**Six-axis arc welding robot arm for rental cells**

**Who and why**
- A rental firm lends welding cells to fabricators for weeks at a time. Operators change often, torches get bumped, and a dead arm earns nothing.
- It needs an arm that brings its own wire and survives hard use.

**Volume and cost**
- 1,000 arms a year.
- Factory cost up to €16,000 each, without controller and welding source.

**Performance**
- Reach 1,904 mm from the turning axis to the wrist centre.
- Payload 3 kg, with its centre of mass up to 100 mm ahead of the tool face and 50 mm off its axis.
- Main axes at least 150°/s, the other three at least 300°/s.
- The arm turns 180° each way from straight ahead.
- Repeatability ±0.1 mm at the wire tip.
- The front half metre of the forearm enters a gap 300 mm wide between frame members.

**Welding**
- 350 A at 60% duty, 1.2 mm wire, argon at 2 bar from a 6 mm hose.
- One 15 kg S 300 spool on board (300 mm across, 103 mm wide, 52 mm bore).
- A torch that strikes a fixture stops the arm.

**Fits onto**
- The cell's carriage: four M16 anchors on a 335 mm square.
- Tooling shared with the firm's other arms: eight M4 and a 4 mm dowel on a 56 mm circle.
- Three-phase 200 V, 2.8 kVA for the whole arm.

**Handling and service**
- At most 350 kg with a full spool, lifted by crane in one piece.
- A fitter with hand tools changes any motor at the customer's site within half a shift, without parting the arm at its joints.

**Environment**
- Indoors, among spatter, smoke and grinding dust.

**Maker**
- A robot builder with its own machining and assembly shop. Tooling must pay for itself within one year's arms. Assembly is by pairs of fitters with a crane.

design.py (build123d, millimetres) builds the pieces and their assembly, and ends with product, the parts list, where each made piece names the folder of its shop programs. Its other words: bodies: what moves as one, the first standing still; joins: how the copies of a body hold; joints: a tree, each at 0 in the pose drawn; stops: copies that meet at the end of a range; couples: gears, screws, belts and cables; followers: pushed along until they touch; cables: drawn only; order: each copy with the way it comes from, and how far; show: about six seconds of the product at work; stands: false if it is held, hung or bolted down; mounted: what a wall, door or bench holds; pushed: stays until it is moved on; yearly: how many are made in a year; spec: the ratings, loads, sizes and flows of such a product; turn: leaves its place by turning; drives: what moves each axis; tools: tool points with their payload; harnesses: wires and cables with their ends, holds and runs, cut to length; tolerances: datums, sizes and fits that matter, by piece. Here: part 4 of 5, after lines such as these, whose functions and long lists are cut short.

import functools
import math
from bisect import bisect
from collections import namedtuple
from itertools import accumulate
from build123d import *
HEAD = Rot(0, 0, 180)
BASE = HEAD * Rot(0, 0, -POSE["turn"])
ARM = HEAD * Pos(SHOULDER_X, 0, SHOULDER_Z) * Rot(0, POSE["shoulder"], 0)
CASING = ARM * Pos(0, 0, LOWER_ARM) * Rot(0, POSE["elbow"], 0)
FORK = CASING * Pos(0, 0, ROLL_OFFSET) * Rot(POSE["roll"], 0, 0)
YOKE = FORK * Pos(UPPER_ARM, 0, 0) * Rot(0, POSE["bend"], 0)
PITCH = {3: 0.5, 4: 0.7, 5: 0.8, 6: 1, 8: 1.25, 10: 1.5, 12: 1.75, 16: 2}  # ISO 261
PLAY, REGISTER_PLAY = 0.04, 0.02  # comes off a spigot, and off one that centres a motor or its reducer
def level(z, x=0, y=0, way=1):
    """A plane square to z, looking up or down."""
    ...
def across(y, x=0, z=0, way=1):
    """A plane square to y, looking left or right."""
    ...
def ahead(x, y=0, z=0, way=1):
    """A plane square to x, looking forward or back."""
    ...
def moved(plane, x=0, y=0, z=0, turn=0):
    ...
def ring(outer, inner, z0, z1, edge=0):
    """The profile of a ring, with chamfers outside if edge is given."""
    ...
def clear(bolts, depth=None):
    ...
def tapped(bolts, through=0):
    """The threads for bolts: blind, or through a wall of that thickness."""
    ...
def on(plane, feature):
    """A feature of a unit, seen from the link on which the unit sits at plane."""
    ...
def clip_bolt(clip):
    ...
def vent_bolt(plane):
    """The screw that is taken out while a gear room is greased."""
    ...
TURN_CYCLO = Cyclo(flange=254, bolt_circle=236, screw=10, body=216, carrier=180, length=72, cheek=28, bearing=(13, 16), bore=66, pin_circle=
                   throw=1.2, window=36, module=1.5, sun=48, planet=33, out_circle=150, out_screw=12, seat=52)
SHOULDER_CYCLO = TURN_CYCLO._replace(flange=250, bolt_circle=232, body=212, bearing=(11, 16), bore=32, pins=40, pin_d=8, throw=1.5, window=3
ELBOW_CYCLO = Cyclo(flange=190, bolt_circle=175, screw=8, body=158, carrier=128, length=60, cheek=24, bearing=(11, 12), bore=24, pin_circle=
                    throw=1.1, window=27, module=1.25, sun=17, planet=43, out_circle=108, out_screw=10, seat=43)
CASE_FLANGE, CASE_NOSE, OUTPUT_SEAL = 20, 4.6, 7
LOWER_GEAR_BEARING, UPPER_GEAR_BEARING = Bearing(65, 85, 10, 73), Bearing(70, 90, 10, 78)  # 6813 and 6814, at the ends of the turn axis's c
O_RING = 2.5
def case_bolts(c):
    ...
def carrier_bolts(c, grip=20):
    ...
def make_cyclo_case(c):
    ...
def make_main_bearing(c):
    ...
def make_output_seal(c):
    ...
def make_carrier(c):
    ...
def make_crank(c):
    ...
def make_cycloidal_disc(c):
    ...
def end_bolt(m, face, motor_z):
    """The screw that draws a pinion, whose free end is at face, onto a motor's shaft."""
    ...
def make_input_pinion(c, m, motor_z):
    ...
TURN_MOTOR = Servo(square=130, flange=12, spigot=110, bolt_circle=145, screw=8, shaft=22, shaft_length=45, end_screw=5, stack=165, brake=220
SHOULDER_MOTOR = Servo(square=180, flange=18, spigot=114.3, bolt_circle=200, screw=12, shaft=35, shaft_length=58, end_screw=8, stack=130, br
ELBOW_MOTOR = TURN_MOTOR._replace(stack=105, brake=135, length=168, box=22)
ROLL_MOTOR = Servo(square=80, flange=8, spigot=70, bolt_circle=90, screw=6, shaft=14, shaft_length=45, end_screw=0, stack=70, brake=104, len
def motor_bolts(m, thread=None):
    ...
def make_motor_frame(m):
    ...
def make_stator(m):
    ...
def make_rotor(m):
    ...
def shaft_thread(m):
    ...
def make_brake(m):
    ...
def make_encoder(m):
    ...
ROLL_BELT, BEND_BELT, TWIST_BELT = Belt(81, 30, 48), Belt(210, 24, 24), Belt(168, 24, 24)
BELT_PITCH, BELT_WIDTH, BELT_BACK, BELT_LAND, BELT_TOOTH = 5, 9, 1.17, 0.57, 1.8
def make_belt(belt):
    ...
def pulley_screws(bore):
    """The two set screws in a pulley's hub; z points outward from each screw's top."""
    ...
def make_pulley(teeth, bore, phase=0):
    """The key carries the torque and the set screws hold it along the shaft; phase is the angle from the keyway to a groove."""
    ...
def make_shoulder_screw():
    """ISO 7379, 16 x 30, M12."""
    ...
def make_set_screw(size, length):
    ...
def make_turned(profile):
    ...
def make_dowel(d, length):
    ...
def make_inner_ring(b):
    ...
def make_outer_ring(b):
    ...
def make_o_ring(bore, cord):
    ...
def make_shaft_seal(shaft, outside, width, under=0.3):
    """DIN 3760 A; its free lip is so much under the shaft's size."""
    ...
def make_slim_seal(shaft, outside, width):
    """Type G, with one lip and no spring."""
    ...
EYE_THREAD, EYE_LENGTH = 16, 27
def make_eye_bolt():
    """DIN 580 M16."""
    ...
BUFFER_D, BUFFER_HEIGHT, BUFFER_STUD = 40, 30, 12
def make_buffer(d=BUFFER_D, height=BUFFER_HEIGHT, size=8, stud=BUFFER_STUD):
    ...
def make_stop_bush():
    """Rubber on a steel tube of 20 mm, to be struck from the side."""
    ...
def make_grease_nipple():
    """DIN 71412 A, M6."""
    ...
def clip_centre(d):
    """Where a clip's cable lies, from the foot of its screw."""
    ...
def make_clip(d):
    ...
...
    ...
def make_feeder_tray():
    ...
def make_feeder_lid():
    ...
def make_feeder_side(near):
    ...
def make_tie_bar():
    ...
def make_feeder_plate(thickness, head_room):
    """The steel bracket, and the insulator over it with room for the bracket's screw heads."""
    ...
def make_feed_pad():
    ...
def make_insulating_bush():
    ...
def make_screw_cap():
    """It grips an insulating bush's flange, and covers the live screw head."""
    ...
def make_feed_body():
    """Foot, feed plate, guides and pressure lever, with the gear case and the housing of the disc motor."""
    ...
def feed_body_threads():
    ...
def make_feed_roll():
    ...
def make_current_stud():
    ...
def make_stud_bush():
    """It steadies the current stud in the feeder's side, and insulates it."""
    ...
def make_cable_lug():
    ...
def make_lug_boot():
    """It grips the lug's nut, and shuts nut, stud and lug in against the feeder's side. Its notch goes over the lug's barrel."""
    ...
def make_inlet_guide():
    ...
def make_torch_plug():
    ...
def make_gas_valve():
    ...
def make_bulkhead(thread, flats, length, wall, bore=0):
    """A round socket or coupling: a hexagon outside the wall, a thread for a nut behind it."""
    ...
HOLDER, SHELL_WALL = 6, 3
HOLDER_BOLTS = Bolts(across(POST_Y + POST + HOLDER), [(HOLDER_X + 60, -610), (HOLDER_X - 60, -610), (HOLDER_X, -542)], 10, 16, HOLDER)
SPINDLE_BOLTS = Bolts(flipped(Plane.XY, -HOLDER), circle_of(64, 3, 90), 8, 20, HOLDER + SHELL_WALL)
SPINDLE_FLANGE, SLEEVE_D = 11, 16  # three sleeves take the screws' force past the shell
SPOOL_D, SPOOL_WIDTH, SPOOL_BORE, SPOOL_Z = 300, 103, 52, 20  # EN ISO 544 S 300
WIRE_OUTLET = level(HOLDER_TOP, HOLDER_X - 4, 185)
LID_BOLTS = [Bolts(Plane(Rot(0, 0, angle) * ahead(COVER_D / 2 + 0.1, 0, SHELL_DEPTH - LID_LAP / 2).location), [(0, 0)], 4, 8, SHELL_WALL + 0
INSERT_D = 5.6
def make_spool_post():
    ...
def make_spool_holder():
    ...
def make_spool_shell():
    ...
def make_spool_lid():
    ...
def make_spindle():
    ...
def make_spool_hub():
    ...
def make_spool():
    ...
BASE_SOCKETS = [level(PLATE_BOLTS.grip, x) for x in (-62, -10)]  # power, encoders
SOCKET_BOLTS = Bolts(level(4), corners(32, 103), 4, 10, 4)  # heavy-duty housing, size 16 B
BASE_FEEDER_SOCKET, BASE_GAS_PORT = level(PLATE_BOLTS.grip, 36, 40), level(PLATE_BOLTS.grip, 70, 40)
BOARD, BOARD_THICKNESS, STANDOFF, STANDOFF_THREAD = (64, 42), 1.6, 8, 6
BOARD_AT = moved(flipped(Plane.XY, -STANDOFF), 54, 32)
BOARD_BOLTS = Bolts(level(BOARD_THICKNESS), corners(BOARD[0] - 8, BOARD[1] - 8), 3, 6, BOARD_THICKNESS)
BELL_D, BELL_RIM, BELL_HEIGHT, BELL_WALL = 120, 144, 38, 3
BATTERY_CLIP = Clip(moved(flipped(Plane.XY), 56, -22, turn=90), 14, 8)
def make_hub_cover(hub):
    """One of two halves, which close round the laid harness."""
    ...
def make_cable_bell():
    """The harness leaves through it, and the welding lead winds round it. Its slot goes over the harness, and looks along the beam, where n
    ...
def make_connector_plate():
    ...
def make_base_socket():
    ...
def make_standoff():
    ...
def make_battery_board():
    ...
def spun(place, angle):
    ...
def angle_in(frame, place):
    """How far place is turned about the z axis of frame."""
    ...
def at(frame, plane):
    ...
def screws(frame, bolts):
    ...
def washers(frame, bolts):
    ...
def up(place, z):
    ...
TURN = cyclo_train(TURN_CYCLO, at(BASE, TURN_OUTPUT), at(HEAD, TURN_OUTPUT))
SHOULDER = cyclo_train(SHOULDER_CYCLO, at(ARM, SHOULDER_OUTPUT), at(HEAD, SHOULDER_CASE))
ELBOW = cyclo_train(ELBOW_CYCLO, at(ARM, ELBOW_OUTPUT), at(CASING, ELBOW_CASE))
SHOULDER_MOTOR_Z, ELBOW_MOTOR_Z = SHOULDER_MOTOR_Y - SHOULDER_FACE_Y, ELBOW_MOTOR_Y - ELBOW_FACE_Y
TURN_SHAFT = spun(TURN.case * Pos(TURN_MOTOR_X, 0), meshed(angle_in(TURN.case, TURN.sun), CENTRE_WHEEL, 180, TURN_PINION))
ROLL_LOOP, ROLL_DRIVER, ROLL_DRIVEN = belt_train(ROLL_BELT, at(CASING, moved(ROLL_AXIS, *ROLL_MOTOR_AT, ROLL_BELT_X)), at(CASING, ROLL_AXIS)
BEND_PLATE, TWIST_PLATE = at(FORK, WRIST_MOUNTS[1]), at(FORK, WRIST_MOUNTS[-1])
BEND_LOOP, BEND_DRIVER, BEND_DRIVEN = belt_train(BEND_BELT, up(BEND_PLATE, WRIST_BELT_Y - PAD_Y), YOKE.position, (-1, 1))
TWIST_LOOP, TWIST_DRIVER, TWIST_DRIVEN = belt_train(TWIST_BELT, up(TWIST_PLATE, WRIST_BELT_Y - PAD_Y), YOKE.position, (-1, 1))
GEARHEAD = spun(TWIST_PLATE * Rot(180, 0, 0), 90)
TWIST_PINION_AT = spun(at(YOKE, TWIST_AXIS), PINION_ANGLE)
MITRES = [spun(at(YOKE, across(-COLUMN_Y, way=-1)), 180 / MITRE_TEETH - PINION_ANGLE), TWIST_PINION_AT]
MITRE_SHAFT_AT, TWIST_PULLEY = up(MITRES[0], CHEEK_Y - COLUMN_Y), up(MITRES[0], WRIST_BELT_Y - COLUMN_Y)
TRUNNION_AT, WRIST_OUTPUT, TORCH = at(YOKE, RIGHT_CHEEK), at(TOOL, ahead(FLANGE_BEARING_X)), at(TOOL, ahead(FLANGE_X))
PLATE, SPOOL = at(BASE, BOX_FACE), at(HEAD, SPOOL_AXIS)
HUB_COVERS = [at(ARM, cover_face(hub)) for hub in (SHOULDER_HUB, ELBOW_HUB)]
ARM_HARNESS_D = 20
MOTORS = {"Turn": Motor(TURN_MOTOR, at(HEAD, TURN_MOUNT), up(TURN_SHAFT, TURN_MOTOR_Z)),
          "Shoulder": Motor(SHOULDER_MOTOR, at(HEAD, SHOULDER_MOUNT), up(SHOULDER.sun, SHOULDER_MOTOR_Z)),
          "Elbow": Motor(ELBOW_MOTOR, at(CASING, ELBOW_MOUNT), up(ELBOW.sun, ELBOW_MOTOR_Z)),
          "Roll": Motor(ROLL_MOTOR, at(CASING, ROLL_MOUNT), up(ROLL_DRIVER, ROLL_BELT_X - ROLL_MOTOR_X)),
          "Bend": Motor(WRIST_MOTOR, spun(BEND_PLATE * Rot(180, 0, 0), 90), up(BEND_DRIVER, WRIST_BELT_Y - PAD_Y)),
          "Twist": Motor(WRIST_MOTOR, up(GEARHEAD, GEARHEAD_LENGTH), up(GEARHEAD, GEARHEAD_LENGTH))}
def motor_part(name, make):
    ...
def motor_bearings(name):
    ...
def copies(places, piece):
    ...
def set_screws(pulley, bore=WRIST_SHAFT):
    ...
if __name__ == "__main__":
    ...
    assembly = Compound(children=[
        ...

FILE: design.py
        at(BASE, PAWL_PIVOT.offset(-PIVOT_SUNK)) * make_shoulder_screw(),  # Pawl pivot screw-1
        *copies([at(BASE, lug) for lug in PAWL_LUGS], make_buffer(PAWL_PAD_D, PAWL_PAD, PAWL_PAD_THREAD, PAWL_PAD_STUD)),  # Pawl buffer
        *screws(BASE, vent_bolt(BASE_DRAIN)),  # Base drain screw
        *screws(BASE, BASE_EARTH),  # Base earth screw
        at(BASE, DECK_UNDER) * make_turned(GUARD_TUBE),  # Guard tube-1
        at(BASE, BASE_CLIP.plane) * make_clip(BASE_CLIP.d),  # Base clip-1
        *screws(BASE, clip_bolt(BASE_CLIP)),  # Base clip screw
        at(BASE, FLOOR_SEAT) * make_base_floor(),  # Base floor-1
        *screws(at(BASE, FLOOR_SEAT), FLOOR_BOLTS),  # Base floor screw
        PLATE * make_connector_plate(),  # Connector plate-1
        *screws(PLATE, PLATE_BOLTS),  # Connector plate screw
        at(PLATE, BASE_SOCKETS[0]) * make_base_socket(),  # Power socket-1
        *screws(at(PLATE, BASE_SOCKETS[0]), SOCKET_BOLTS),  # Power socket screw
        at(PLATE, BASE_SOCKETS[1]) * make_base_socket(),  # Encoder socket-1
        *screws(at(PLATE, BASE_SOCKETS[1]), SOCKET_BOLTS),  # Encoder socket screw
        at(PLATE, BASE_FEEDER_SOCKET) * make_bulkhead(FEEDER_THREAD, 24, 12, PLATE_BOLTS.grip),  # Base feeder socket-1
        up(at(PLATE, BASE_FEEDER_SOCKET), -PLATE_BOLTS.grip - 4) * make_lock_nut(FEEDER_THREAD, 24, 4),  # Base feeder socket nut-1
        at(PLATE, BASE_GAS_PORT) * make_bulkhead(12, 17, 18, PLATE_BOLTS.grip, 4),  # Gas inlet-1
        up(at(PLATE, BASE_GAS_PORT), -PLATE_BOLTS.grip - 4) * make_lock_nut(12, 17, 4),  # Gas inlet nut-1
        *copies([at(PLATE, BOARD_AT) * Pos(x, y, -STANDOFF) for x, y in BOARD_BOLTS.points], make_standoff()),  # Standoff
        at(PLATE, BOARD_AT) * make_battery_board(),  # Battery board-1
        *screws(at(PLATE, BOARD_AT), BOARD_BOLTS),  # Board screw
        at(PLATE, BATTERY_CLIP.plane) * Pos(clip_centre(BATTERY_CLIP.d)) * Rot(90, 0, 0) * make_turned(ring(BATTERY_CLIP.d, 0, -25, 25, 0.5)),  # Encoder battery-1
        at(PLATE, BATTERY_CLIP.plane) * make_clip(BATTERY_CLIP.d),  # Battery clip-1
        *screws(PLATE, clip_bolt(BATTERY_CLIP)),  # Battery clip screw
        HEAD * make_turning_head(),  # Turning head-1
        TURN.case * make_cyclo_case(TURN_CYCLO),  # Turn reducer case-1
        TURN.carrier * make_carrier(TURN_CYCLO),  # Turn reducer carrier-1
        *copies(TURN.bearings, make_main_bearing(TURN_CYCLO)),  # Turn reducer main bearing
        up(TURN.case, CASE_NOSE) * make_output_seal(TURN_CYCLO),  # Turn reducer output seal-1
        *copies(TURN.cranks, make_crank(TURN_CYCLO)),  # Turn reducer crank
        *copies(TURN.discs, make_cycloidal_disc(TURN_CYCLO)),  # Turn reducer disc
        TURN.o_ring * make_o_ring(TURN_CYCLO.body - 4, O_RING),  # Turn O-ring-1
        *screws(TURN.case, case_bolts(TURN_CYCLO)),  # Turn case screw
        *screws(TURN.carrier, carrier_bolts(TURN_CYCLO)),  # Turn carrier screw
        motor_part("Turn", make_motor_frame),  # Turn motor frame-1
        motor_part("Turn", make_stator),  # Turn motor stator-1
        motor_part("Turn", make_rotor),  # Turn motor rotor-1
        motor_part("Turn", make_brake),  # Turn motor brake-1
        motor_part("Turn", make_encoder),  # Turn motor encoder-1
        *motor_bearings("Turn"),  # Turn motor bearing
        *screws(MOTORS["Turn"].case, motor_bolts(TURN_MOTOR)),  # Turn motor screw
        TURN.sun * make_centre_gear(),  # Turn reducer input gear-1
        up(TURN.sun, WHEEL_SEAT) * make_centre_wheel(),  # Centre wheel-1
        *screws(up(TURN.sun, WHEEL_SEAT), WHEEL_BOLTS),  # Centre wheel screw
        up(TURN.carrier, LOWER_BEARING_Z) * make_outer_ring(LOWER_GEAR_BEARING),  # Turn reducer gear bearing outer ring-1
        up(TURN.sun, LOWER_BEARING_Z) * make_inner_ring(LOWER_GEAR_BEARING),  # Turn reducer gear bearing inner ring-1
        up(TURN.case, UPPER_BEARING_Z) * make_outer_ring(UPPER_GEAR_BEARING),  # Centre gear bearing outer ring-1
        up(TURN.sun, UPPER_BEARING_Z) * make_inner_ring(UPPER_GEAR_BEARING),  # Centre gear bearing inner ring-1
        up(TURN_SHAFT, PINION_FACE) * make_turn_pinion(),  # Turn pinion-1
        up(TURN_SHAFT, PINION_FACE) * make_pinion_washer(),  # Pinion washer-1
        *screws(TURN_SHAFT, PINION_BOLT),  # Turn pinion screw
        at(HEAD, SEAL_SEAT) * make_shaft_seal(*TURN_SEAL),  # Turn seal-1
        *copies([at(HEAD, eye) for eye in EYES], make_eye_bolt()),  # Eye bolt
        *copies([at(HEAD, plane) for plane in SHOULDER_BUFFERS], make_buffer()),  # Shoulder buffer
        *copies([at(HEAD, plane) for plane in HEAD_GREASE], make_grease_nipple()),  # Head grease nipple
        *[screw for plane in HEAD_VENTS for screw in screws(HEAD, vent_bolt(plane))],  # Head vent screw
        at(HEAD, HEAD_CLIPS[0].plane) * make_clip(HEAD_CLIPS[0].d),  # Riser clip-1
        *screws(HEAD, clip_bolt(HEAD_CLIPS[0])),  # Riser clip screw
        at(HEAD, HEAD_CLIPS[1].plane) * make_clip(HEAD_CLIPS[1].d),  # Table clip-1
        *screws(HEAD, clip_bolt(HEAD_CLIPS[1])),  # Table clip screw
        at(HEAD, HEAD_CLIPS[2].plane) * make_clip(HEAD_CLIPS[2].d),  # Head lead clip-1
        *screws(HEAD, clip_bolt(HEAD_CLIPS[2])),  # Head lead clip screw
        SHOULDER.case * make_cyclo_case(SHOULDER_CYCLO),  # Shoulder reducer case-1
        SHOULDER.carrier * make_carrier(SHOULDER_CYCLO),  # Shoulder reducer carrier-1
        *copies(SHOULDER.bearings, make_main_bearing(SHOULDER_CYCLO)),  # Shoulder reducer main bearing
        up(SHOULDER.case, CASE_NOSE) * make_output_seal(SHOULDER_CYCLO),  # Shoulder reducer output seal-1
        *copies(SHOULDER.cranks, make_crank(SHOULDER_CYCLO)),  # Shoulder reducer crank
        *copies(SHOULDER.discs, make_cycloidal_disc(SHOULDER_CYCLO)),  # Shoulder reducer disc
        SHOULDER.o_ring * make_o_ring(SHOULDER_CYCLO.body - 4, O_RING),  # Shoulder O-ring-1
        *screws(SHOULDER.case, case_bolts(SHOULDER_CYCLO)),  # Shoulder case screw
        *screws(SHOULDER.carrier, carrier_bolts(SHOULDER_CYCLO)),  # Shoulder carrier screw
        SHOULDER.sun * make_input_pinion(SHOULDER_CYCLO, SHOULDER_MOTOR, SHOULDER_MOTOR_Z),  # Shoulder reducer input gear-1
        *screws(SHOULDER.sun, end_bolt(SHOULDER_MOTOR, SHOULDER_CYCLO.length + 0.5, SHOULDER_MOTOR_Z)),  # Shoulder pinion screw
        motor_part("Shoulder", make_motor_frame),  # Shoulder motor frame-1
        motor_part("Shoulder", make_stator),  # Shoulder motor stator-1
        motor_part("Shoulder", make_rotor),  # Shoulder motor rotor-1
        motor_part("Shoulder", make_brake),  # Shoulder motor brake-1
        motor_part("Shoulder", make_encoder),  # Shoulder motor encoder-1
        *motor_bearings("Shoulder"),  # Shoulder motor bearing
        *screws(MOTORS["Shoulder"].case, motor_bolts(SHOULDER_MOTOR)),  # Shoulder motor screw
        ARM * make_lower_arm(),  # Lower arm-1
        *screws(ARM, ARM_EARTH),  # Arm earth screw
        *[screw for plane in ARM_DRAINS for screw in screws(ARM, vent_bolt(plane))],  # Arm drain screw
        *copies([spun(HUB_COVERS[0], angle) for angle in (0, 180)], make_hub_cover(SHOULDER_HUB)),  # Shoulder hub cover
        *screws(HUB_COVERS[0], cover_bolts(SHOULDER_HUB)),  # Shoulder hub screw
        *copies([spun(HUB_COVERS[1], angle) for angle in (0, 180)], make_hub_cover(ELBOW_HUB)),  # Elbow hub cover
        *screws(HUB_COVERS[1], cover_bolts(ELBOW_HUB)),  # Elbow hub screw
        *copies([up(cover, HUB_COVER) for cover in HUB_COVERS], make_cable_bell()),  # Cable bell
        *copies([up(cover, HUB_COVER + BELL_WALL) for cover in HUB_COVERS], make_gland(ARM_HARNESS_D)),  # Cable gland
        *copies([up(cover, -5) for cover in HUB_COVERS], make_gland_nut()),  # Gland nut
        at(ARM, ARM_CLIPS[0].plane) * make_clip(ARM_CLIPS[0].d),  # Lower lead clip-1
        *screws(ARM, clip_bolt(ARM_CLIPS[0])),  # Lower lead clip screw
        at(ARM, ARM_CLIPS[1].plane) * make_clip(ARM_CLIPS[1].d),  # Upper lead clip-1
        *screws(ARM, clip_bolt(ARM_CLIPS[1])),  # Upper lead clip screw
        CASING * make_elbow_casing(),  # Elbow casing-1
        ELBOW.case * make_cyclo_case(ELBOW_CYCLO),  # Elbow reducer case-1
        ELBOW.carrier * make_carrier(ELBOW_CYCLO),  # Elbow reducer carrier-1
        *copies(ELBOW.bearings, make_main_bearing(ELBOW_CYCLO)),  # Elbow reducer main bearing
        up(ELBOW.case, CASE_NOSE) * make_output_seal(ELBOW_CYCLO),  # Elbow reducer output seal-1
        *copies(ELBOW.cranks, make_crank(ELBOW_CYCLO)),  # Elbow reducer crank
        *copies(ELBOW.discs, make_cycloidal_disc(ELBOW_CYCLO)),  # Elbow reducer disc
        ELBOW.o_ring * make_o_ring(ELBOW_CYCLO.body - 4, O_RING),  # Elbow O-ring-1
        *screws(ELBOW.case, case_bolts(ELBOW_CYCLO)),  # Elbow case screw
        *screws(ELBOW.carrier, carrier_bolts(ELBOW_CYCLO)),  # Elbow carrier screw
        ELBOW.sun * make_input_pinion(ELBOW_CYCLO, ELBOW_MOTOR, ELBOW_MOTOR_Z),  # Elbow reducer input gear-1
        *screws(ELBOW.sun, end_bolt(ELBOW_MOTOR, ELBOW_CYCLO.length + 0.5, ELBOW_MOTOR_Z)),  # Elbow pinion screw
        motor_part("Elbow", make_motor_frame),  # Elbow motor frame-1
        motor_part("Elbow", make_stator),  # Elbow motor stator-1
        motor_part("Elbow", make_rotor),  # Elbow motor rotor-1
        motor_part("Elbow", make_brake),  # Elbow motor brake-1
        motor_part("Elbow", make_encoder),  # Elbow motor encoder-1
        *motor_bearings("Elbow"),  # Elbow motor bearing
        *screws(MOTORS["Elbow"].case, motor_bolts(ELBOW_MOTOR)),  # Elbow motor screw
        *copies([at(CASING, moved(ELBOW_SEAT, x, y)) for x, y in ELBOW_STOPS.points], make_stop_bush()),  # Elbow buffer
        *screws(CASING, ELBOW_STOPS),  # Elbow buffer screw
        at(CASING, CASING_GREASE) * make_grease_nipple(),  # Elbow grease nipple-1
        *screws(CASING, vent_bolt(CASING_VENT)),  # Elbow vent screw
        at(CASING, CASING_CLIPS[0].plane) * make_clip(CASING_CLIPS[0].d),  # Casing clip-1
        *screws(CASING, clip_bolt(CASING_CLIPS[0])),  # Casing clip screw
        at(CASING, CASING_CLIPS[1].plane) * make_clip(CASING_CLIPS[1].d),  # Casing lead clip-1
        *screws(CASING, clip_bolt(CASING_CLIPS[1])),  # Casing lead clip screw
        at(CASING, ROLL_SEAT) * make_roll_housing(),  # Roll reducer housing-1
        at(FORK, ahead(ROLL_SEAT_X)) * make_roll_flexspline(),  # Roll reducer flexspline-1
        up(ROLL_DRIVEN, ROLL_SEAT_X - ROLL_BELT_X) * make_roll_wave_generator(),  # Roll reducer wave generator-1
        *screws(at(CASING, ROLL_SEAT), ROLL_CASE_BOLTS),  # Roll case screw
        ROLL_DRIVEN * make_roll_pulley(),  # Roll pulley-1
        *screws(ROLL_DRIVEN, ROLL_PULLEY_BOLTS),  # Roll pulley screw
        motor_part("Roll", make_motor_frame),  # Roll motor frame-1
        motor_part("Roll", make_stator),  # Roll motor stator-1
        motor_part("Roll", make_rotor),  # Roll motor rotor-1
        motor_part("Roll", make_brake),  # Roll motor brake-1
        motor_part("Roll", make_encoder),  # Roll motor encoder-1
        *motor_bearings("Roll"),  # Roll motor bearing
        *screws(MOTORS["Roll"].case, ROLL_MOTOR_BOLTS),  # Roll motor screw
        *washers(MOTORS["Roll"].case, ROLL_MOTOR_BOLTS),  # Roll motor screw washer
        ROLL_DRIVER * make_pulley(ROLL_BELT.driver, ROLL_MOTOR.shaft),  # Roll motor pulley-1
        *set_screws(ROLL_DRIVER, ROLL_MOTOR.shaft),  # Roll motor pulley set screw
        ROLL_LOOP * make_belt(ROLL_BELT),  # Roll belt-1
        at(CASING, BELT_COVER_FACE) * make_belt_cover(),  # Belt cover-1
        *screws(at(CASING, BELT_COVER_FACE), BELT_COVER_BOLTS),  # Belt cover screw
        at(CASING, ROLL_AXIS.offset(ROLL_NOSE)) * make_roll_stop(),  # Roll stop-1
        *screws(CASING, ROLL_STOP_BOLTS),  # Roll stop screw
        FORK * make_fork(),  # Fork-1
        *screws(FORK, FORK_BOLTS),  # Fork screw
        *washers(FORK, FORK_BOLTS),  # Fork screw washer
        at(FORK, ahead(FORK_FACE - FORK_DOWEL_SUNK, *FORK_DOWEL)) * make_dowel(FORK_DOWEL_D, FORK_DOWEL_LENGTH),  # Fork dowel-1
        *copies([at(FORK, moved(BELLY_FRONT, *p)) for p in DRIVER_HOLES.points], make_hole_plug()),  # Belly plug
        at(FORK, BELLY_REAR) * make_belly_grommet(),  # Belly grommet-1
        *screws(FORK, ROLL_DOG),  # Roll dog screw
        at(FORK, ahead(FORK_FACE)) * make_turned(LINER),  # Roll liner-1
        motor_part("Bend", make_motor_frame),  # Bend motor frame-1
        motor_part("Bend", make_stator),  # Bend motor stator-1
        motor_part("Bend", make_rotor),  # Bend motor rotor-1
        motor_part("Bend", make_brake),  # Bend motor brake-1
        motor_part("Bend", make_encoder),  # Bend motor encoder-1
        *motor_bearings("Bend"),  # Bend motor bearing
        BEND_PLATE * make_motor_plate(),  # Bend motor plate-1
        *screws(BEND_PLATE, PLATE_SLOT_BOLTS),  # Bend plate screw
        *screws(MOTORS["Bend"].case, BEND_MOTOR_BOLTS),  # Bend motor screw
        BEND_DRIVER * make_pulley(BEND_BELT.driver, WRIST_SHAFT),  # Bend motor pulley-1
        *set_screws(BEND_DRIVER),  # Bend motor pulley set screw
        BEND_DRIVEN * make_pulley(BEND_BELT.driven, WRIST_SHAFT),  # Bend pulley-1
        *set_screws(BEND_DRIVEN),  # Bend pulley set screw
        BEND_LOOP * make_belt(BEND_BELT),  # Bend belt-1
        motor_part("Twist", make_motor_frame),  # Twist motor frame-1
        motor_part("Twist", make_stator),  # Twist motor stator-1
        motor_part("Twist", make_rotor),  # Twist motor rotor-1
        motor_part("Twist", make_brake),  # Twist motor brake-1
        motor_part("Twist", make_encoder),  # Twist motor encoder-1
        *motor_bearings("Twist"),  # Twist motor bearing
        TWIST_PLATE * make_motor_plate(),  # Twist motor plate-1
        *screws(TWIST_PLATE, PLATE_SLOT_BOLTS),  # Twist plate screw
        *screws(GEARHEAD, TWIST_MOTOR_BOLTS),  # Twist motor screw
        TWIST_DRIVER * make_pulley(TWIST_BELT.driver, WRIST_SHAFT),  # Twist motor pulley-1
        *set_screws(TWIST_DRIVER),  # Twist motor pulley set screw
        TWIST_PULLEY * make_pulley(TWIST_BELT.driven, WRIST_SHAFT, angle_in(TWIST_PULLEY, TWIST_DRIVEN)),  # Twist pulley-1
        *set_screws(TWIST_PULLEY),  # Twist pulley set screw
        TWIST_LOOP * make_belt(TWIST_BELT),  # Twist belt-1
        GEARHEAD * make_gearhead_case(),  # Twist gearhead case-1
        up(TWIST_DRIVER, WRIST_BELT_Y - PAD_Y) * make_gearhead_carrier(),  # Twist gearhead carrier-1
        GEARHEAD * make_gearhead_sun(),  # Twist gearhead sun-1
        at(FORK, BEND_SEAT) * make_bend_housing(),  # Bend reducer housing-1
        at(YOKE, across(PAD_Y)) * make_bend_flexspline(),  # Bend reducer flexspline-1
        up(BEND_DRIVEN, PAD_Y - WRIST_BELT_Y) * make_bend_wave_generator(),  # Bend reducer wave generator-1
        *screws(at(FORK, BEND_SEAT), BEND_CASE_BOLTS),  # Bend case screw
        FORK * make_side_cover(1),  # Left cover-1
        *screws(FORK, side_bolts(1)),  # Left cover screw
        FORK * make_side_cover(-1),  # Right cover-1
        *screws(FORK, side_bolts(-1)),  # Right cover screw
        YOKE * make_yoke(),  # Wrist yoke-1
        *screws(YOKE, CHEEK_BOLTS),  # Cheek screw
        at(YOKE, CHEEK_SEAT) * make_cheek_washer(),  # Cheek washer-1
        at(YOKE, moved(LEFT_CHEEK, *CHEEK_DOWEL, -9)) * make_dowel(5, 12),  # Cheek dowel-1
        at(YOKE, WRIST_GREASE) * make_grease_nipple(),  # Wrist grease nipple-1
        *copies([at(YOKE, plane.offset(-0.5)) for plane in WRIST_PLUGS], make_set_screw(6, 8)),  # Wrist grease plug
        TRUNNION_AT * make_drilled(TRUNNION, clear(TRUNNION_BOLTS)),  # Trunnion-1
        *screws(TRUNNION_AT, TRUNNION_BOLTS),  # Trunnion screw
        at(FORK, TRUNNION_SEAT.offset(TRUNNION_FLOAT - TRUNNION_DEPTH)) * make_outer_ring(TRUNNION_BEARING),  # Trunnion bearing outer ring-1
        at(FORK, TRUNNION_SEAT.offset(TRUNNION_FLOAT - TRUNNION_DEPTH)) * make_inner_ring(TRUNNION_BEARING),  # Trunnion bearing inner ring-1
        at(FORK, TRUNNION_SEAT) * make_retainer(),  # Bearing retainer-1
        *screws(at(FORK, TRUNNION_SEAT), RETAINER_BOLTS),  # Retainer screw
        MITRE_SHAFT_AT * make_mitre_shaft(),  # Mitre shaft-1
        at(MITRE_SHAFT_AT, keyseat_plane(MITRE_SHAFT_KEYS[1])) * make_key(MITRE_SHAFT_KEYS[1]),  # Twist pulley key-1
        up(TRUNNION_AT, -COLUMN_D) * make_end_cap(),  # Mitre room cap-1
        *copies([up(TRUNNION_AT, z) for z in MITRE_BEARING_Z], make_outer_ring(MITRE_BEARING)),  # Mitre bearing outer ring
        *copies([up(TRUNNION_AT, z) for z in MITRE_BEARING_Z], make_inner_ring(MITRE_BEARING)),  # Mitre bearing inner ring
        MITRES[0] * make_mitre_gear(),  # Driving mitre gear-1
        at(MITRES[0], mitre_screw()) * make_set_screw(3, 4),  # Driving mitre set screw-1
        at(MITRES[0], keyseat_plane(MITRE_KEY)) * make_key(MITRE_KEY),  # Driving mitre key-1
        up(MITRES[0], MITRE_BACK) * make_turned(ring(12.5, WRIST_SHAFT + 0.1, 0, MITRE_SHIM)),  # Driving mitre shim-1
        MITRES[1] * make_mitre_gear(),  # Driven mitre gear-1
        at(MITRES[1], mitre_screw()) * make_set_screw(3, 4),  # Driven mitre set screw-1
        at(MITRES[1], keyseat_plane(MITRE_KEY)) * make_key(MITRE_KEY),  # Driven mitre key-1
        up(MITRES[1], MITRE_BACK) * make_turned(ring(12.5, WRIST_SHAFT + 0.1, 0, MITRE_SHIM)),  # Driven mitre shim-1
        TWIST_PINION_AT * make_twist_shaft(),  # Twist shaft-1
        spun(at(YOKE, TWIST_AXIS), 180) * make_cartridge(),  # Bearing cartridge-1
        *copies([at(YOKE, plane.offset(6 + (CARTRIDGE_D - REGISTER_PLAY - COLUMN_D) / 2)) for plane in CARTRIDGE_SCREWS], make_set_screw(5, 6)),  # Cartridge set screw
        at(YOKE, TWIST_AXIS.offset(REAR_BEARING_X)) * make_outer_ring(REAR_BEARING),  # Rear shaft bearing outer ring-1
        at(YOKE, TWIST_AXIS.offset(REAR_BEARING_X)) * make_inner_ring(REAR_BEARING),  # Rear shaft bearing inner ring-1
        at(YOKE, TWIST_AXIS.offset(FRONT_BEARING_X)) * make_outer_ring(FRONT_BEARING),  # Front shaft bearing outer ring-1
        at(YOKE, TWIST_AXIS.offset(FRONT_BEARING_X)) * make_inner_ring(FRONT_BEARING),  # Front shaft bearing inner ring-1
        YOKE * make_wrist_cap(),  # Wrist cap-1
        at(YOKE, ahead(YOKE_FACE)) * make_cap_gasket(),  # Cap gasket-1
        at(YOKE, ahead(GEAR_ROOM_X - SLEEVE_SEAL[2])) * make_slim_seal(*SLEEVE_SEAL),  # Sleeve seal-1
        *screws(YOKE, CAP_BOLTS),  # Wrist cap screw
        WRIST_OUTPUT * make_outer_ring(FLANGE_BEARING),  # Flange bearing outer ring-1
        WRIST_OUTPUT * make_inner_ring(FLANGE_BEARING),  # Flange bearing inner ring-1
        at(YOKE, ahead(CAP_FACE, way=-1)) * make_shaft_seal(*FLANGE_SEAL),  # Flange seal-1
        WRIST_OUTPUT * make_drilled(TOOL_FLANGE, *FLANGE_HOLES),  # Tool flange-1
        WRIST_OUTPUT * make_twist_wheel(),  # Twist wheel-1
        *screws(WRIST_OUTPUT, TWIST_WHEEL_BOLTS),  # Twist wheel screw
        TORCH * Pos(*TOOL_DOWEL[0], -6) * make_dowel(4, 12),  # Flange dowel-1
        TORCH * make_drilled(TORCH_INSULATOR, *INSULATOR_CUTS, TWIST_ZERO),  # Torch insulator-1
        *screws(TORCH, TOOL_BOLTS),  # Insulator screw
        TORCH * make_sensor_housing(),  # Collision sensor housing-1
        TORCH * make_sensor_socket(),  # Collision sensor socket-1
        TORCH * make_sensor_sleeve(),  # Collision sensor insulation-1
        TORCH * make_sensor_conductor(),  # Collision sensor conductor-1

        TORCH * make_sensor_boot(),  # Collision sensor boot-1
        *screws(TORCH, SENSOR_BOLTS),  # Sensor screw
        TORCH * make_neck_jacket(),  # Torch neck jacket-1
        TORCH * make_neck_sleeve(),  # Torch neck insulation-1
        TORCH * make_neck_conductor(),  # Torch neck conductor-1
        up(TORCH, NECK_O_RING_Z) * make_o_ring(*NECK_O_RING),  # Neck O-ring-1
        TORCH * make_drilled(NECK_NUT, SPANNER_HOLE),  # Neck nut-1
        TORCH * make_neck_liner(),  # Neck liner-1
        TORCH * NECK_TIP * make_drilled(TIP_HOLDER, *GAS_HOLES),  # Tip holder-1
        TORCH * NECK_TIP * make_contact_tip(),  # Contact tip-1
        TORCH * NECK_TIP * make_turned(NOZZLE_INSULATOR),  # Nozzle insulator-1
        TORCH * NECK_TIP * make_turned(NOZZLE),  # Gas nozzle-1
        up(FEEDER, -BRACKET - FEEDER_INSULATOR) * make_feeder_plate(BRACKET, False),  # Feeder bracket-1
        *screws(CASING, BRACKET_BOLTS),  # Bracket screw
        up(FEEDER, -FEEDER_INSULATOR) * make_feeder_plate(FEEDER_INSULATOR, True),  # Feeder insulator-1
        *screws(FEEDER, FEEDER_BOLTS),  # Feeder screw
        *washers(FEEDER, FEEDER_BOLTS),  # Feeder screw washer
        *copies([FEEDER * Pos(x, y, -BRACKET - FEEDER_INSULATOR) for x, y in BUSH_POINTS], make_insulating_bush()),  # Insulating bush
        *copies([FEEDER * Pos(x, y, -BRACKET - FEEDER_INSULATOR) for x, y in BUSH_POINTS], make_screw_cap()),  # Insulating cap
        up(FEEDER, SHEET) * make_feed_pad(),  # Feed unit pad-1
        FEEDER * make_feeder_tray(),  # Feeder tray-1
        FEEDER * make_feeder_lid(),  # Feeder lid-1
        at(FEEDER, across(FEEDER_NEAR + SHEET, way=-1)) * make_feeder_side(True),  # Feeder left side-1
        at(FEEDER, across(FEEDER_FAR, way=-1)) * make_feeder_side(False),  # Feeder right side-1
        *copies([FEEDER * place for place in tie_places()], make_tie_bar()),  # Tie bar
        *[screw for place in tie_places()[:2] for screw in screws(FEEDER * place, TIE_CROSS_BOLTS)],  # Lid screw
        *[screw for place in tie_places()[2:] for screw in screws(FEEDER * place, TIE_CROSS_BOLTS)],  # Tray screw
        *[screw for place in tie_places() for screw in screws(FEEDER * place, TIE_END_BOLTS[0])],  # Left side screw
        *[screw for place in tie_places() for screw in screws(FEEDER * place, TIE_END_BOLTS[1])],  # Right side screw
        FEEDER * make_feed_body(),  # Feed unit-1
        at(FEEDER, FEED_ROLL) * make_feed_roll(),  # Feed roll-1
        at(FEEDER, CURRENT_STUD) * make_current_stud(),  # Current stud-1
        at(FEEDER, CURRENT_STUD) * make_stud_bush(),  # Stud bush-1
        at(FEEDER, LUG_SEAT) * make_cable_lug(),  # Cable lug-1
        at(FEEDER, LUG_SEAT.offset(LUG)) * make_lock_nut(10, 16, 8.4),  # Lug nut-1
        at(FEEDER, LUG_SEAT) * make_lug_boot(),  # Lug boot-1
        at(FEEDER, WIRE_INLET) * make_inlet_guide(),  # Inlet guide-1
        at(FEEDER, ahead(0, 0, WIRE_Z)) * make_torch_plug(),  # Torch plug-1
        at(FEEDER, GAS_PORT) * make_gas_valve(),  # Gas valve-1
        at(FEEDER, GAS_PORT) * make_lock_nut(12, 19, 14),  # Gas valve nut-1
        at(FEEDER, FEEDER_SOCKET) * make_bulkhead(FEEDER_THREAD, 24, 12, SHEET),  # Feeder socket-1
        up(at(FEEDER, FEEDER_SOCKET), -SHEET - 4) * make_lock_nut(FEEDER_THREAD, 24, 4),  # Feeder socket nut-1
        at(FEEDER, SENSOR_SOCKET) * make_bulkhead(SENSOR_THREAD, 17, 12, SHEET),  # Sensor socket-1
        up(at(FEEDER, SENSOR_SOCKET), -SHEET - 4) * make_lock_nut(SENSOR_THREAD, 17, 4),  # Sensor socket nut-1
        HEAD * make_spool_post(),  # Spool post-1
        *screws(HEAD, POST_BOLTS),  # Post screw
        HEAD * make_spool_holder(),  # Spool holder-1
        *screws(HEAD, HOLDER_BOLTS),  # Holder screw
        SPOOL * make_spool_shell(),  # Spool shell-1
        SPOOL * make_spool_lid(),  # Spool lid-1
        *copies([at(SPOOL, bolts.plane.offset(-bolts.grip - 0.1)) for bolts in LID_BOLTS], make_turned(ring(INSERT_D, 4, -5, 0))),  # Lid insert
        *[screw for bolts in LID_BOLTS for screw in screws(SPOOL, bolts)],  # Spool lid screw
        SPOOL * make_spindle(),  # Spool spindle-1
        *screws(SPOOL, SPINDLE_BOLTS),  # Spindle screw
        *copies([SPOOL * Pos(x, -y) for x, y in SPINDLE_BOLTS.points], make_turned(ring(SLEEVE_D, 8.4, 0, SHELL_WALL))),  # Spindle sleeve
        SPOOL * make_spool_hub(),  # Spool hub-1
        SPOOL * make_spool(),  # Wire spool-1
        up(SPOOL, SPOOL_Z + SPOOL_WIDTH) * make_lock_nut(50, 68, 13),  # Spool nut-1
        at(HEAD, WIRE_OUTLET) * make_bulkhead(16, 19, 30, HOLDER, 4),  # Conduit coupling-1
        up(at(HEAD, WIRE_OUTLET), -HOLDER - 4) * make_lock_nut(16, 19, 4),  # Conduit coupling nut-1
    ])


# ---------------------------------------------------------------- Parts list
BLUE, BLACK = "#0b3f96 paint", "black paint"
PIECES, COPIES, BODIES = {}, {}, {"base": []}


def point(frame, x=0, y=0, z=0):
    return [round(v, 3) for v in (frame * Pos(x, y, z)).position]


def move(frame, x=0, y=0, z=0):
    return [round(v, 3) for v in (frame * Pos(x, y, z)).position - frame.position]


def way(frame, x=0, y=0, z=1):
    return [round(v, 6) for v in ((frame * Pos(x, y, z)).position - frame.position).normalized()]


def enter(body_name, name, entry, count=1):
    PIECES[name], COPIES[name] = entry, [f"{name}-{k + 1}" for k in range(count)]
    for k, copy in enumerate(COPIES[name]):
        BODIES.setdefault(body_name.format(k + 1), []).append(copy)


def made(body_name, name, material, finish, count=1, **more):
    enter(body_name, name, {"folder": name.lower().replace(" ", "_"), "material": material, "finish": finish, **more}, count)


def bought(body_name, name, sold_as, material, finish, grams, count=1, **more):
    enter(body_name, name, {"bought": sold_as, "material": material, "finish": finish, "grams": grams, **more}, count)


def screwed(body_name, name, bolts, sets=1, finish="blackened steel"):
    enter(body_name, name, {"bought": f"ISO4762 M{bolts.size}x{bolts.length}", "finish": finish}, sets * len(bolts.points))


def thread(d, pitch, z0, z1, male, place=Location()):
    return {"male": male, "d": d, "pitch": pitch, "from": point(place, z=z0), "to": point(place, z=z1)}


def threads(*all_holes):
    return [thread(h.d, PITCH[h.d], 0, -h.depth, False, h.plane.location * Pos(x, y)) for h in all_holes for x, y in h.points]


def list_motor(name, fixed, sold_as, grams):
    m = MOTORS[name].servo
    sold_as, stator = f"AC servo motor 200 V {sold_as}, absolute encoder", 0.4 if m.end_screw else 0.25
    for part, material, finish, share in (("frame", "aluminium", BLACK, 0.2), ("stator", "electrical steel", "copper", stator), ("brake", "steel", BLACK, 0.55 - stator), ("encoder", "aluminium", BLACK, 0.04)):
        bought(fixed, f"{name} motor {part}", sold_as, material, finish, round(share * grams))
    bought(fixed, f"{name} motor bearing", sold_as, "bearing steel", "ground steel", 2 * m.shaft, 2)
    bought(f"{name.lower()} rotor", f"{name} motor rotor", sold_as, "steel", "bright steel", round(0.2 * grams), threads=threads(shaft_thread(m)) if m.end_screw else [])


def list_cyclo(name, c, housing, output, sun, sold_as, grams):
    low, m = name.lower(), MOTORS[name].servo
    part = lambda body_name, piece, finish, share, count=1, **more: bought(body_name, f"{name} reducer {piece}", sold_as, "alloy steel", finish, round(share * grams), count, **more)
    part(housing, "case", "blackened steel", 0.25)
    part(housing, "main bearing", "ground steel", 0.04, 2)
    bought(housing, f"{name} reducer output seal", sold_as, "rubber NBR", "black rubber", round(0.3 * c.carrier))
    part(output, "carrier", "grey steel", 0.36, threads=threads(tapped(carrier_bolts(c), c.cheek - 1)))
    part(low + " crank {}", "crank", "bright steel", 0.035, 3)
    part(low + " disc {}", "disc", "ground steel", 0.09, 2)
    part(sun, "input gear", "bright steel", 0.025, threads=threads(on(level(WHEEL_SEAT), tapped(WHEEL_BOLTS, 10))) if c is TURN_CYCLO else [])
    enter(housing, f"{name} O-ring", {"bought": f"ORING {c.body - 4}x{O_RING}"})
    screwed(housing, f"{name} case screw", case_bolts(c))
    screwed(output, f"{name} carrier screw", carrier_bolts(c))
    screwed(housing, f"{name} motor screw", motor_bolts(m), finish="zinc steel")


def list_bearing(name, outer, inner, sold_as, grams, count=1):
    bought(outer, f"{name} outer ring", sold_as, "bearing steel", "ground steel", 0.6 * grams, count)
    bought(inner, f"{name} inner ring", sold_as, "bearing steel", "ground steel", 0.4 * grams, count)


def list_clip(body_name, name, clip):
    bought(body_name, name, f"cushioned steel cable clamp for {clip.d} mm, M6 fixing", "steel", "zinc steel", clip.d)
    screwed(body_name, f"{name} screw", clip_bolt(clip))


def list_bulkhead(body_name, name, sold_as, d, wall, material="brass", finish="nickel", grams=25):
    bought(body_name, name, sold_as, material, finish, grams, threads=[thread(d, 1.5, 0, -wall - 8, True)])
    bought(body_name, f"{name} nut", f"panel nut M{d}x1.5", "brass", "nickel", 4, threads=[thread(d, 1.5, 0, 4, False)])


def list_pulley(body_name, name, teeth, bore):
    bought(body_name, name, f"timing pulley HTD 5M, {teeth} teeth, 9 mm belt, bore {bore} with keyway", "aluminium", "aluminium", 2 * teeth, threads=[thread(4, 0.7, 1, -5, False, p.location) for p in pulley_screws(bore)])
    enter(body_name, f"{name} set screw", {"bought": "ISO4026 M4x5"}, 2)


def list_belt(body_name, name, belt):
    bought(body_name, name, f"timing belt HTD 5M, 9 wide, endless, {belt.teeth * BELT_PITCH} long, {belt.teeth} teeth", "rubber", "black rubber", round(0.15 * belt.teeth), flexible=True)


def list_greasing(body_name, name, count):
    bought(body_name, f"{name} grease nipple", "cone-head grease nipple M6, 8 across flats", "steel", "zinc steel", 3, count, threads=[thread(6, 1, 0, -5, True)])
    screwed(body_name, f"{name} vent screw", vent_bolt(Plane.XY), count)


STEEL, CAST_ALUMINIUM, GEAR_STEEL = "mild steel S235", "aluminium A356", "alloy steel 42CrMo4"

made("base", "Base", "ductile iron", BLUE)
made("stop pawl", "Stop pawl", "structural steel S355", "blackened steel")
bought("base", "Pawl pivot screw", "shoulder screw ISO 7379 16 x 30, M12", "steel", "blackened steel", 96, threads=[thread(12, 1.75, 0, -18, True)])
bought("base", "Pawl buffer", "rubber buffer 20 x 8, one stud M6", "rubber", "black rubber", 9, 2, threads=[thread(PAWL_PAD_THREAD, 1, 0, -PAWL_PAD_STUD, True)])
screwed("base", "Base drain screw", vent_bolt(BASE_DRAIN))
screwed("base", "Base earth screw", BASE_EARTH, finish="zinc steel")
made("base", "Guard tube", "steel C45", "blackened steel")
list_clip("base", "Base clip", BASE_CLIP)
made("base", "Base floor", STEEL, "zinc steel")
screwed("base", "Base floor screw", FLOOR_BOLTS)
made("base", "Connector plate", STEEL, BLUE)
screwed("base", "Connector plate screw", PLATE_BOLTS)
for name in ("Power socket", "Encoder socket"):
    bought("base", name, f"heavy-duty {name.lower()}, size 16 B, 40 crimp contacts to 4 mm2 and earth terminal, 500 V 16 A", "aluminium", "grey paint", 190)
    screwed("base", f"{name} screw", SOCKET_BOLTS)
list_bulkhead("base", "Base feeder socket", "panel socket M17, 8 contacts, 160 V 7 A", FEEDER_THREAD, PLATE_BOLTS.grip, grams=40)
list_bulkhead("base", "Gas inlet", "push-in bulkhead fitting for 6 mm hose", 12, PLATE_BOLTS.grip)
bought("base", "Standoff", "male-female hexagon standoff M3 x 8 + 6, 5.5 across flats, brass", "brass", "brass", 1.78, 4,
       threads=[thread(3, 0.5, -0.75, -STANDOFF_THREAD, True), thread(3, 0.5, STANDOFF, STANDOFF - STANDOFF_THREAD, False)])
made("base", "Battery board", "FR4", "green")
screwed("base", "Board screw", BOARD_BOLTS)
bought("base", "Encoder battery", "lithium backup cell ER14505 3.6 V with leads", "steel", "#6a3fa0 plastic", 19)
list_clip("base", "Battery clip", BATTERY_CLIP)

made("head", "Turning head", "ductile iron", BLUE)
list_cyclo("Turn", TURN_CYCLO, "head", "base", "centre gear", "hollow cycloidal reducer, size 120, 36.75 to 1, 1170 N m, main bearings for 4500 N m and twice that in an emergency stop", 21000)
list_bearing("Turn reducer gear bearing", "base", "centre gear", PIECES["Turn reducer case"]["bought"], 125)
list_bearing("Centre gear bearing", "head", "centre gear", "thin section bearing 70 x 90 x 10, radial, 12 kN", 135)
list_motor("Turn", "head", "1800 W 11.5 N m, 3000 rpm at most, brake 24 V 19 N m", 11000)
made("centre gear", "Centre wheel", GEAR_STEEL, "bright steel")
screwed("centre gear", "Centre wheel screw", WHEEL_BOLTS)
made("turn rotor", "Turn pinion", GEAR_STEEL, "bright steel")
made("turn rotor", "Pinion washer", STEEL, "blackened steel")
screwed("turn rotor", "Turn pinion screw", PINION_BOLT)
bought("head", "Turn seal", "rotary shaft seal 60 x 80 x 8, type A, nbr", "rubber", "black rubber", 38)
bought("head", "Eye bolt", "eye bolt DIN580 M16, 700 kg", "forged steel C15E", BLUE, 273, 2, threads=[thread(EYE_THREAD, 2, 0, -EYE_LENGTH, True)])
bought("head", "Shoulder buffer", "rubber buffer 40 x 30, one stud M8", "rubber", "black rubber", 60, 2, threads=[thread(8, 1.25, 0, -BUFFER_STUD, True)])
list_greasing("head", "Head", 2)
for name, clip in zip(("Riser clip", "Table clip", "Head lead clip"), HEAD_CLIPS):
    list_clip("head", name, clip)
list_cyclo("Shoulder", SHOULDER_CYCLO, "head", "lower arm", "shoulder rotor", "cycloidal reducer, size 160, 102.2 to 1, 1570 N m, main bearings for 3920 N m", 21000)
list_motor("Shoulder", "head", "2900 W 18.6 N m, 3000 rpm at most, brake 24 V 43 N m", 19500)
screwed("shoulder rotor", "Shoulder pinion screw", end_bolt(SHOULDER_MOTOR, SHOULDER_CYCLO.length + 0.5, SHOULDER_MOTOR_Z))

made("lower arm", "Lower arm", "ductile iron", BLUE)
screwed("lower arm", "Arm earth screw", ARM_EARTH, finish="zinc steel")
screwed("lower arm", "Arm drain screw", vent_bolt(Plane.XY), len(ARM_DRAINS))
for name, hub in (("Shoulder", SHOULDER_HUB), ("Elbow", ELBOW_HUB)):
    made("lower arm", f"{name} hub cover", STEEL, BLUE, 2)
    screwed("lower arm", f"{name} hub screw", cover_bolts(hub))
made("lower arm", "Cable bell", "PP", "black plastic", 2)
bought("lower arm", "Cable gland", "split cable gland M32 x 1.5 for leads with plugs, long thread, slit insert for 20 mm, nylon", "nylon", "black plastic", 25, 2, threads=[thread(GLAND_THREAD, 1.5, 0, -GLAND_SHANK, True)])
bought("lower arm", "Gland nut", "split gland locknut M32 x 1.5", "nylon", "black plastic", 4, 2, threads=[thread(GLAND_THREAD, 1.5, 0, 5, False)])
for name, clip in zip(("Lower lead clip", "Upper lead clip"), ARM_CLIPS):
    list_clip("lower arm", name, clip)

made("casing", "Elbow casing", CAST_ALUMINIUM, BLUE)
list_cyclo("Elbow", ELBOW_CYCLO, "casing", "lower arm", "elbow rotor", "cycloidal reducer, size 60, 102.2 to 1, 600 N m, main bearings for 2000 N m", 9300)
list_motor("Elbow", "casing", "1000 W 6.4 N m, 3000 rpm at most, brake 24 V 12 N m", 8000)
screwed("elbow rotor", "Elbow pinion screw", end_bolt(ELBOW_MOTOR, ELBOW_CYCLO.length + 0.5, ELBOW_MOTOR_Z))
bought("casing", "Elbow buffer", "rubber bush 40 x 30 on a steel tube, for M12", "rubber", "black rubber", 78, 2)
screwed("casing", "Elbow buffer screw", ELBOW_STOPS)
list_greasing("casing", "Elbow", 1)
for name, clip in zip(("Casing clip", "Casing lead clip"), CASING_CLIPS):
    list_clip("casing", name, clip)
ROLL_UNIT = "strain wave reducer, hollow unit 40, 50 to 1, 137 N m, bore 46, crossed roller output"
bought("casing", "Roll reducer housing", ROLL_UNIT, "alloy steel", "blackened steel", 4600)
bought("fork", "Roll reducer flexspline", ROLL_UNIT, "bearing steel", "bright steel", 1540, threads=threads(roll_output_threads()))
bought("roll input", "Roll reducer wave generator", ROLL_UNIT, "alloy steel", "bright steel", 1200, threads=threads(roll_input_threads()))
screwed("casing", "Roll case screw", ROLL_CASE_BOLTS)
made("roll input", "Roll pulley", "aluminium 6061-T6", "aluminium")
screwed("roll input", "Roll pulley screw", ROLL_PULLEY_BOLTS)
list_motor("Roll", "casing", "400 W 1.27 N m, brake 24 V 1.3 N m", 2700)
screwed("casing", "Roll motor screw", ROLL_MOTOR_BOLTS, finish="zinc steel")
enter("casing", "Roll motor screw washer", {"bought": "ISO7089 M5"}, 4)
list_pulley("roll rotor", "Roll motor pulley", ROLL_BELT.driver, ROLL_MOTOR.shaft)
list_belt("casing", "Roll belt", ROLL_BELT)
made("casing", "Belt cover", STEEL, BLUE)
screwed("casing", "Belt cover screw", BELT_COVER_BOLTS)
made("casing", "Roll stop", STEEL, "blackened steel")
screwed("casing", "Roll stop screw", ROLL_STOP_BOLTS)

made("fork", "Fork", CAST_ALUMINIUM, BLUE)
screwed("fork", "Fork screw", FORK_BOLTS)
enter("fork", "Fork screw washer", {"bought": "ISO7089 M6"}, len(FORK_BOLTS.points))
enter("fork", "Fork dowel", {"bought": f"ISO2338 {FORK_DOWEL_D}x{FORK_DOWEL_LENGTH}"})
bought("fork", "Belly plug", "ribbed blanking plug for a 14 mm hole", "TPE", "black rubber", 1, len(DRIVER_HOLES.points))
bought("fork", "Belly grommet", "slit oblong grommet 72 x 23, for a 5 mm wall and a 12 mm cable", "rubber NBR", "black rubber", 16)
screwed("fork", "Roll dog screw", ROLL_DOG)
made("fork", "Roll liner", "acetal (POM)", "black plastic")
for name, belt, bolts in (("Bend", BEND_BELT, BEND_MOTOR_BOLTS), ("Twist", TWIST_BELT, TWIST_MOTOR_BOLTS)):
    list_motor(name, "fork", "150 W 0.48 N m, brake 24 V 0.5 N m" + (", with planetary gearbox 15 to 1, backlash 3 arcmin" if name == "Twist" else ""), 950)
    made("fork", f"{name} motor plate", STEEL, "zinc steel", folder="motor_plate")
    screwed("fork", f"{name} plate screw", PLATE_SLOT_BOLTS)
    screwed("fork", f"{name} motor screw", bolts)
    list_pulley("bend rotor" if name == "Bend" else "gearhead output", f"{name} motor pulley", belt.driver, WRIST_SHAFT)
    list_pulley(f"{name.lower()} input", f"{name} pulley", belt.driven, WRIST_SHAFT)
    list_belt("fork", f"{name} belt", belt)
for body_name, name, grams in (("fork", "case", 330), ("gearhead output", "carrier", 150), ("twist rotor", "sun", 40)):
    bought(body_name, f"Twist gearhead {name}", PIECES["Twist motor frame"]["bought"], "steel", "grey steel", grams)
BEND_UNIT = "strain wave reducer, unit 17 with input shaft, 80 to 1, 22 N m, crossed roller output"
bought("fork", "Bend reducer housing", BEND_UNIT, "alloy steel", "grey steel", 420)
bought("yoke", "Bend reducer flexspline", BEND_UNIT, "bearing steel", "bright steel", 180, threads=threads(bend_output_threads()))
bought("bend input", "Bend reducer wave generator", BEND_UNIT, "alloy steel", "bright steel", 80)
screwed("fork", "Bend case screw", BEND_CASE_BOLTS)
for name, side in (("Left", 1), ("Right", -1)):
    made("fork", f"{name} cover", CAST_ALUMINIUM, BLUE)
    screwed("fork", f"{name} cover screw", side_bolts(side))
made("fork", "Bearing retainer", STEEL, "zinc steel")
screwed("fork", "Retainer screw", RETAINER_BOLTS)

made("yoke", "Wrist yoke", CAST_ALUMINIUM, BLUE)
screwed("yoke", "Cheek screw", CHEEK_BOLTS)
made("yoke", "Cheek washer", "steel C45", "blackened steel")
enter("yoke", "Cheek dowel", {"bought": "ISO2338 5x12"})
enter("yoke", "Wrist grease nipple", PIECES["Head grease nipple"])
enter("yoke", "Wrist grease plug", {"bought": "ISO4026 M6x8"}, len(WRIST_PLUGS))
made("yoke", "Trunnion", "steel C45", "blackened steel")
screwed("yoke", "Trunnion screw", TRUNNION_BOLTS)
list_bearing("Trunnion bearing", "fork", "yoke", "thin section bearing 50 x 65 x 7, radial, 6.1 kN", 50)
made("twist input", "Mitre shaft", "steel C45", "bright steel")
list_bearing("Mitre bearing", "yoke", "twist input", "BEARING 6800", 5, 2)
for body_name, name in (("twist input", "Driving"), ("twist shaft", "Driven")):
    bought(body_name, f"{name} mitre gear", f"mitre gear, module 1.25, 20 teeth, bore 10 with keyway, hardened and lapped ({name.lower()})", "steel", "blackened steel", 22, threads=[thread(3, 0.5, 0, -4, False, mitre_screw().location)])
    enter(body_name, f"{name} mitre set screw", {"bought": "ISO4026 M3x4"})
    bought(body_name, f"{name} mitre key", "parallel key DIN 6885 A 3 x 3 x 10", "steel", "bright steel", 0.7)
    bought(body_name, f"{name} mitre shim", "shim ring 10 x 12.5, picked from 0.3 to 0.7 in steps of 0.02", "steel", "bright steel", 0.2)
bought("twist input", "Twist pulley key", "parallel key DIN 6885 A 3 x 3 x 16", "steel", "bright steel", 1.1)
made("twist shaft", "Twist shaft", GEAR_STEEL, "bright steel")
made("yoke", "Bearing cartridge", "steel C45", "bright steel")
enter("yoke", "Cartridge set screw", {"bought": "ISO4026 M5x6"}, len(CARTRIDGE_SCREWS))
bought("yoke", "Mitre room cap", "sealing end cap 30 x 6, nbr on steel", "rubber", "black rubber", 7)
list_bearing("Rear shaft bearing", "yoke", "twist shaft", "BEARING 6900", 10)
list_bearing("Front shaft bearing", "yoke", "twist shaft", "BEARING 6802", 7)
made("yoke", "Wrist cap", CAST_ALUMINIUM, BLUE)
screwed("yoke", "Wrist cap screw", CAP_BOLTS)
made("yoke", "Cap gasket", "rubber NBR", "black rubber")
bought("yoke", "Sleeve seal", "rotary shaft seal 42 x 52 x 4, type G, nbr", "rubber", "black rubber", 5)
list_bearing("Flange bearing", "yoke", "flange", "crossed roller ring RB 6013, 24 kN", 300)
bought("yoke", "Flange seal", "rotary shaft seal 70 x 90 x 10, type A, nbr", "rubber", "black rubber", 55)
made("flange", "Tool flange", "steel C45", "blackened steel")
made("flange", "Twist wheel", GEAR_STEEL, "bright steel")
screwed("flange", "Twist wheel screw", TWIST_WHEEL_BOLTS)
enter("flange", "Flange dowel", {"bought": "ISO2338 4x12"})

made("flange", "Torch insulator", "phenolic laminate", "#7a5a28 plastic")
screwed("flange", "Insulator screw", TOOL_BOLTS)
SENSOR = "torch mount with collision sensor, 24 V break contact, insulated conductor for 350 A"
bought("flange", "Collision sensor housing", SENSOR, "aluminium", "brass", 480)
bought("flange", "Collision sensor socket", SENSOR, "brass", "brass", 600, threads=[thread(NUT_THREAD, 1.5, BOOT_END + 1, SOCKET_END, True)])
bought("flange", "Collision sensor insulation", SENSOR, "PPS-GF40", "black plastic", 28)
bought("flange", "Collision sensor conductor", SENSOR, "brass", "brass", 210)
bought("flange", "Collision sensor boot", SENSOR, "rubber", "#2b2a22 plastic", 110)
screwed("flange", "Sensor screw", SENSOR_BOLTS)
NECK = "insulated swan neck for robot torches, 31 degrees, 350 A, keyed"
bought("flange", "Torch neck jacket", NECK, "brass", "brass", 150)
bought("flange", "Torch neck insulation", NECK, "PTFE", "white plastic", 30)
bought("flange", "Torch neck conductor", NECK, "copper", "copper", 215, threads=[thread(STUB_THREAD, STUB_PITCH, 0, -STUB_LENGTH - 2, False, NECK_TIP)])
enter("flange", "Neck O-ring", {"bought": "ORING {}x{}".format(*NECK_O_RING)})
made("flange", "Neck nut", "brass C360", "brass", threads=[thread(NUT_THREAD, 1.5, NUT_START, SOCKET_END + 2, False)])
bought("flange", "Neck liner", "neck liner for 1.2 mm wire, wound spring steel, 4 across, with nipple", "spring steel", "bright steel", 28, flexible=True)
made("flange", "Tip holder", "brass C360", "brass", threads=[thread(HOLDER_THREAD, 1.5, 8, HOLDER_THREAD_END, True), thread(6, 1, HOLDER_END, HOLDER_END - 10, False),
                                                             thread(STUB_THREAD, STUB_PITCH, -2, -STUB_LENGTH, True)])
bought("flange", "Contact tip", "contact tip M6 for 1.2 mm wire, CuCrZr", "copper", "copper", 12, threads=[thread(6, 1, HOLDER_END, HOLDER_END - TIP_SHANK, True)])
bought("flange", "Nozzle insulator", "nozzle insulator for 350 A torches, M14x1.5 to M20x1.5, glass-filled phenolic", "bakelite", "#3a2a1c plastic", 9,
       threads=[thread(HOLDER_THREAD, 1.5, 4, HOLDER_THREAD_END, False), thread(NOZZLE_THREAD, 1.5, 6, HOLDER_THREAD_END, True)])
made("flange", "Gas nozzle", "copper", "nickel", threads=[thread(NOZZLE_THREAD, 1.5, 6, NOZZLE_THREAD_END, False)])

made("casing", "Feeder bracket", STEEL, BLACK)
screwed("casing", "Bracket screw", BRACKET_BOLTS)
made("casing", "Feeder insulator", "acetal (POM)", "black plastic")
screwed("casing", "Feeder screw", FEEDER_BOLTS, finish="zinc steel")
enter("casing", "Feeder screw washer", {"bought": "ISO7089 M6"}, 4)
bought("casing", "Insulating bush", "insulating shoulder bush for M6, 9 x 20, flange 16 x 3", "PA6-GF30", "black plastic", 1.6, 4)
bought("casing", "Insulating cap", "push-on insulating cap 16 x 12", "TPE", "black plastic", 1.5, 4)
made("casing", "Feed unit pad", "acetal (POM)", "black plastic")
for name in ("tray", "lid", "left side", "right side"):
    made("casing", f"Feeder {name}", "steel DC01", BLACK)
made("casing", "Tie bar", "aluminium 6061-T6", "aluminium", 4)
for name in ("Lid", "Tray"):
    screwed("casing", f"{name} screw", TIE_CROSS_BOLTS, 2)
for name, bolts in zip(("Left", "Right"), TIE_END_BOLTS):
    screwed("casing", f"{name} side screw", bolts, 4)
FEED_UNIT = "wire feed unit with geared disc motor 42 V 80 W, 3 N m, with encoder"
bought("casing", "Feed unit", FEED_UNIT, "aluminium", "grey plastic", 2600, threads=[*threads(tapped(FEEDER_BOLTS, 14), *feed_body_threads()), thread(24, 1.5, -20, -30, False, ahead(0, 0, WIRE_Z).location)])
bought("feed roll", "Feed roll", FEED_UNIT, "steel", "bright steel", 380)
bought("casing", "Current stud", "welding current stud M10, 400 A", "brass", "brass", 260,
       threads=[thread(12, 1.75, 20 - CURRENT_STUD.origin.Y, 8 - CURRENT_STUD.origin.Y, True), thread(10, 1.5, 6, 22, True)])
bought("casing", "Stud bush", "insulating shoulder bush 26 x 30.6 x 7, flange 42 x 3", "PA6-GF30", "black plastic", 5)
bought("casing", "Cable lug", "tubular crimp lug 60 mm2, M10, with shrink sleeve", "copper", "black plastic", 42)
enter("casing", "Lug nut", {"bought": "ISO4032 M10", "finish": "brass"})
bought("casing", "Lug boot", "push-on insulating boot for an M10 lug nut, with a side outlet for a 17 mm barrel", "TPE", "black plastic", 12)
bought("casing", "Inlet guide", "wire inlet guide with conduit coupling", "nylon", "black plastic", 25, threads=[thread(12, 1.75, 200 + WIRE_INLET.origin.X, 188 + WIRE_INLET.origin.X, True)])
bought("casing", "Torch plug", "central plug of the torch cable, 350 A", "brass", "#2b2622 plastic", 380, threads=[thread(24, 1.5, -20, -29, True)])
bought("casing", "Gas valve", "solenoid valve 24 V 4 W for shielding gas, 6 mm hose", "brass", "brass", 160, threads=[thread(12, 1.5, 0, 20, True)])
bought("casing", "Gas valve nut", "brass nut M12x1.5, long", "brass", "brass", 22, threads=[thread(12, 1.5, 0, 14, False)])
list_bulkhead("casing", "Feeder socket", "panel plug M17, 8 contacts, 160 V 7 A", FEEDER_THREAD, SHEET, grams=40)
list_bulkhead("casing", "Sensor socket", "panel socket M8, 3 contacts, 60 V 3 A", SENSOR_THREAD, SHEET, grams=14)

made("head", "Spool post", STEEL, "#62666b paint")
screwed("head", "Post screw", POST_BOLTS, finish="zinc steel")
made("head", "Spool holder", STEEL, BLACK)
screwed("head", "Holder screw", HOLDER_BOLTS, finish="zinc steel")
made("head", "Spool shell", "PP", "#1c1c1e plastic")
made("head", "Spool lid", "PP", "#2a2a2c plastic")
bought("head", "Lid insert", "heat-staked brass bush M4, 5.6 across, 5 long", "brass", "brass", 0.6, len(LID_BOLTS), threads=[thread(4, 0.7, 0, -5, False)])
screwed("head", "Spool lid screw", LID_BOLTS[0], len(LID_BOLTS))
HUB_UNIT = "spool hub with friction brake for S 300 spools"
bought("head", "Spool spindle", HUB_UNIT, "steel", "zinc steel", 650, threads=threads(tapped(SPINDLE_BOLTS, SPINDLE_FLANGE)))
screwed("head", "Spindle screw", SPINDLE_BOLTS)
bought("head", "Spindle sleeve", "steel spacer 8.4 x 16 x 3", "steel", "zinc steel", 3.4, 3)
bought("spool", "Spool hub", HUB_UNIT, "nylon", "black plastic", 230, threads=[thread(50, 3, SPOOL_Z + SPOOL_WIDTH - 2, SPOOL_Z + SPOOL_WIDTH + 14, True)])
bought("spool", "Wire spool", "welding wire 1.2 mm, 15 kg on an S 300 spool", "steel", "copper", 15700)
bought("spool", "Spool nut", "spool nut M50x3", "nylon", "black plastic", 30, threads=[thread(50, 3, 0, 13, False)])
list_bulkhead("head", "Conduit coupling", "insulating quick coupling for wire conduit", 16, HOLDER, "nylon", "black plastic", 9)
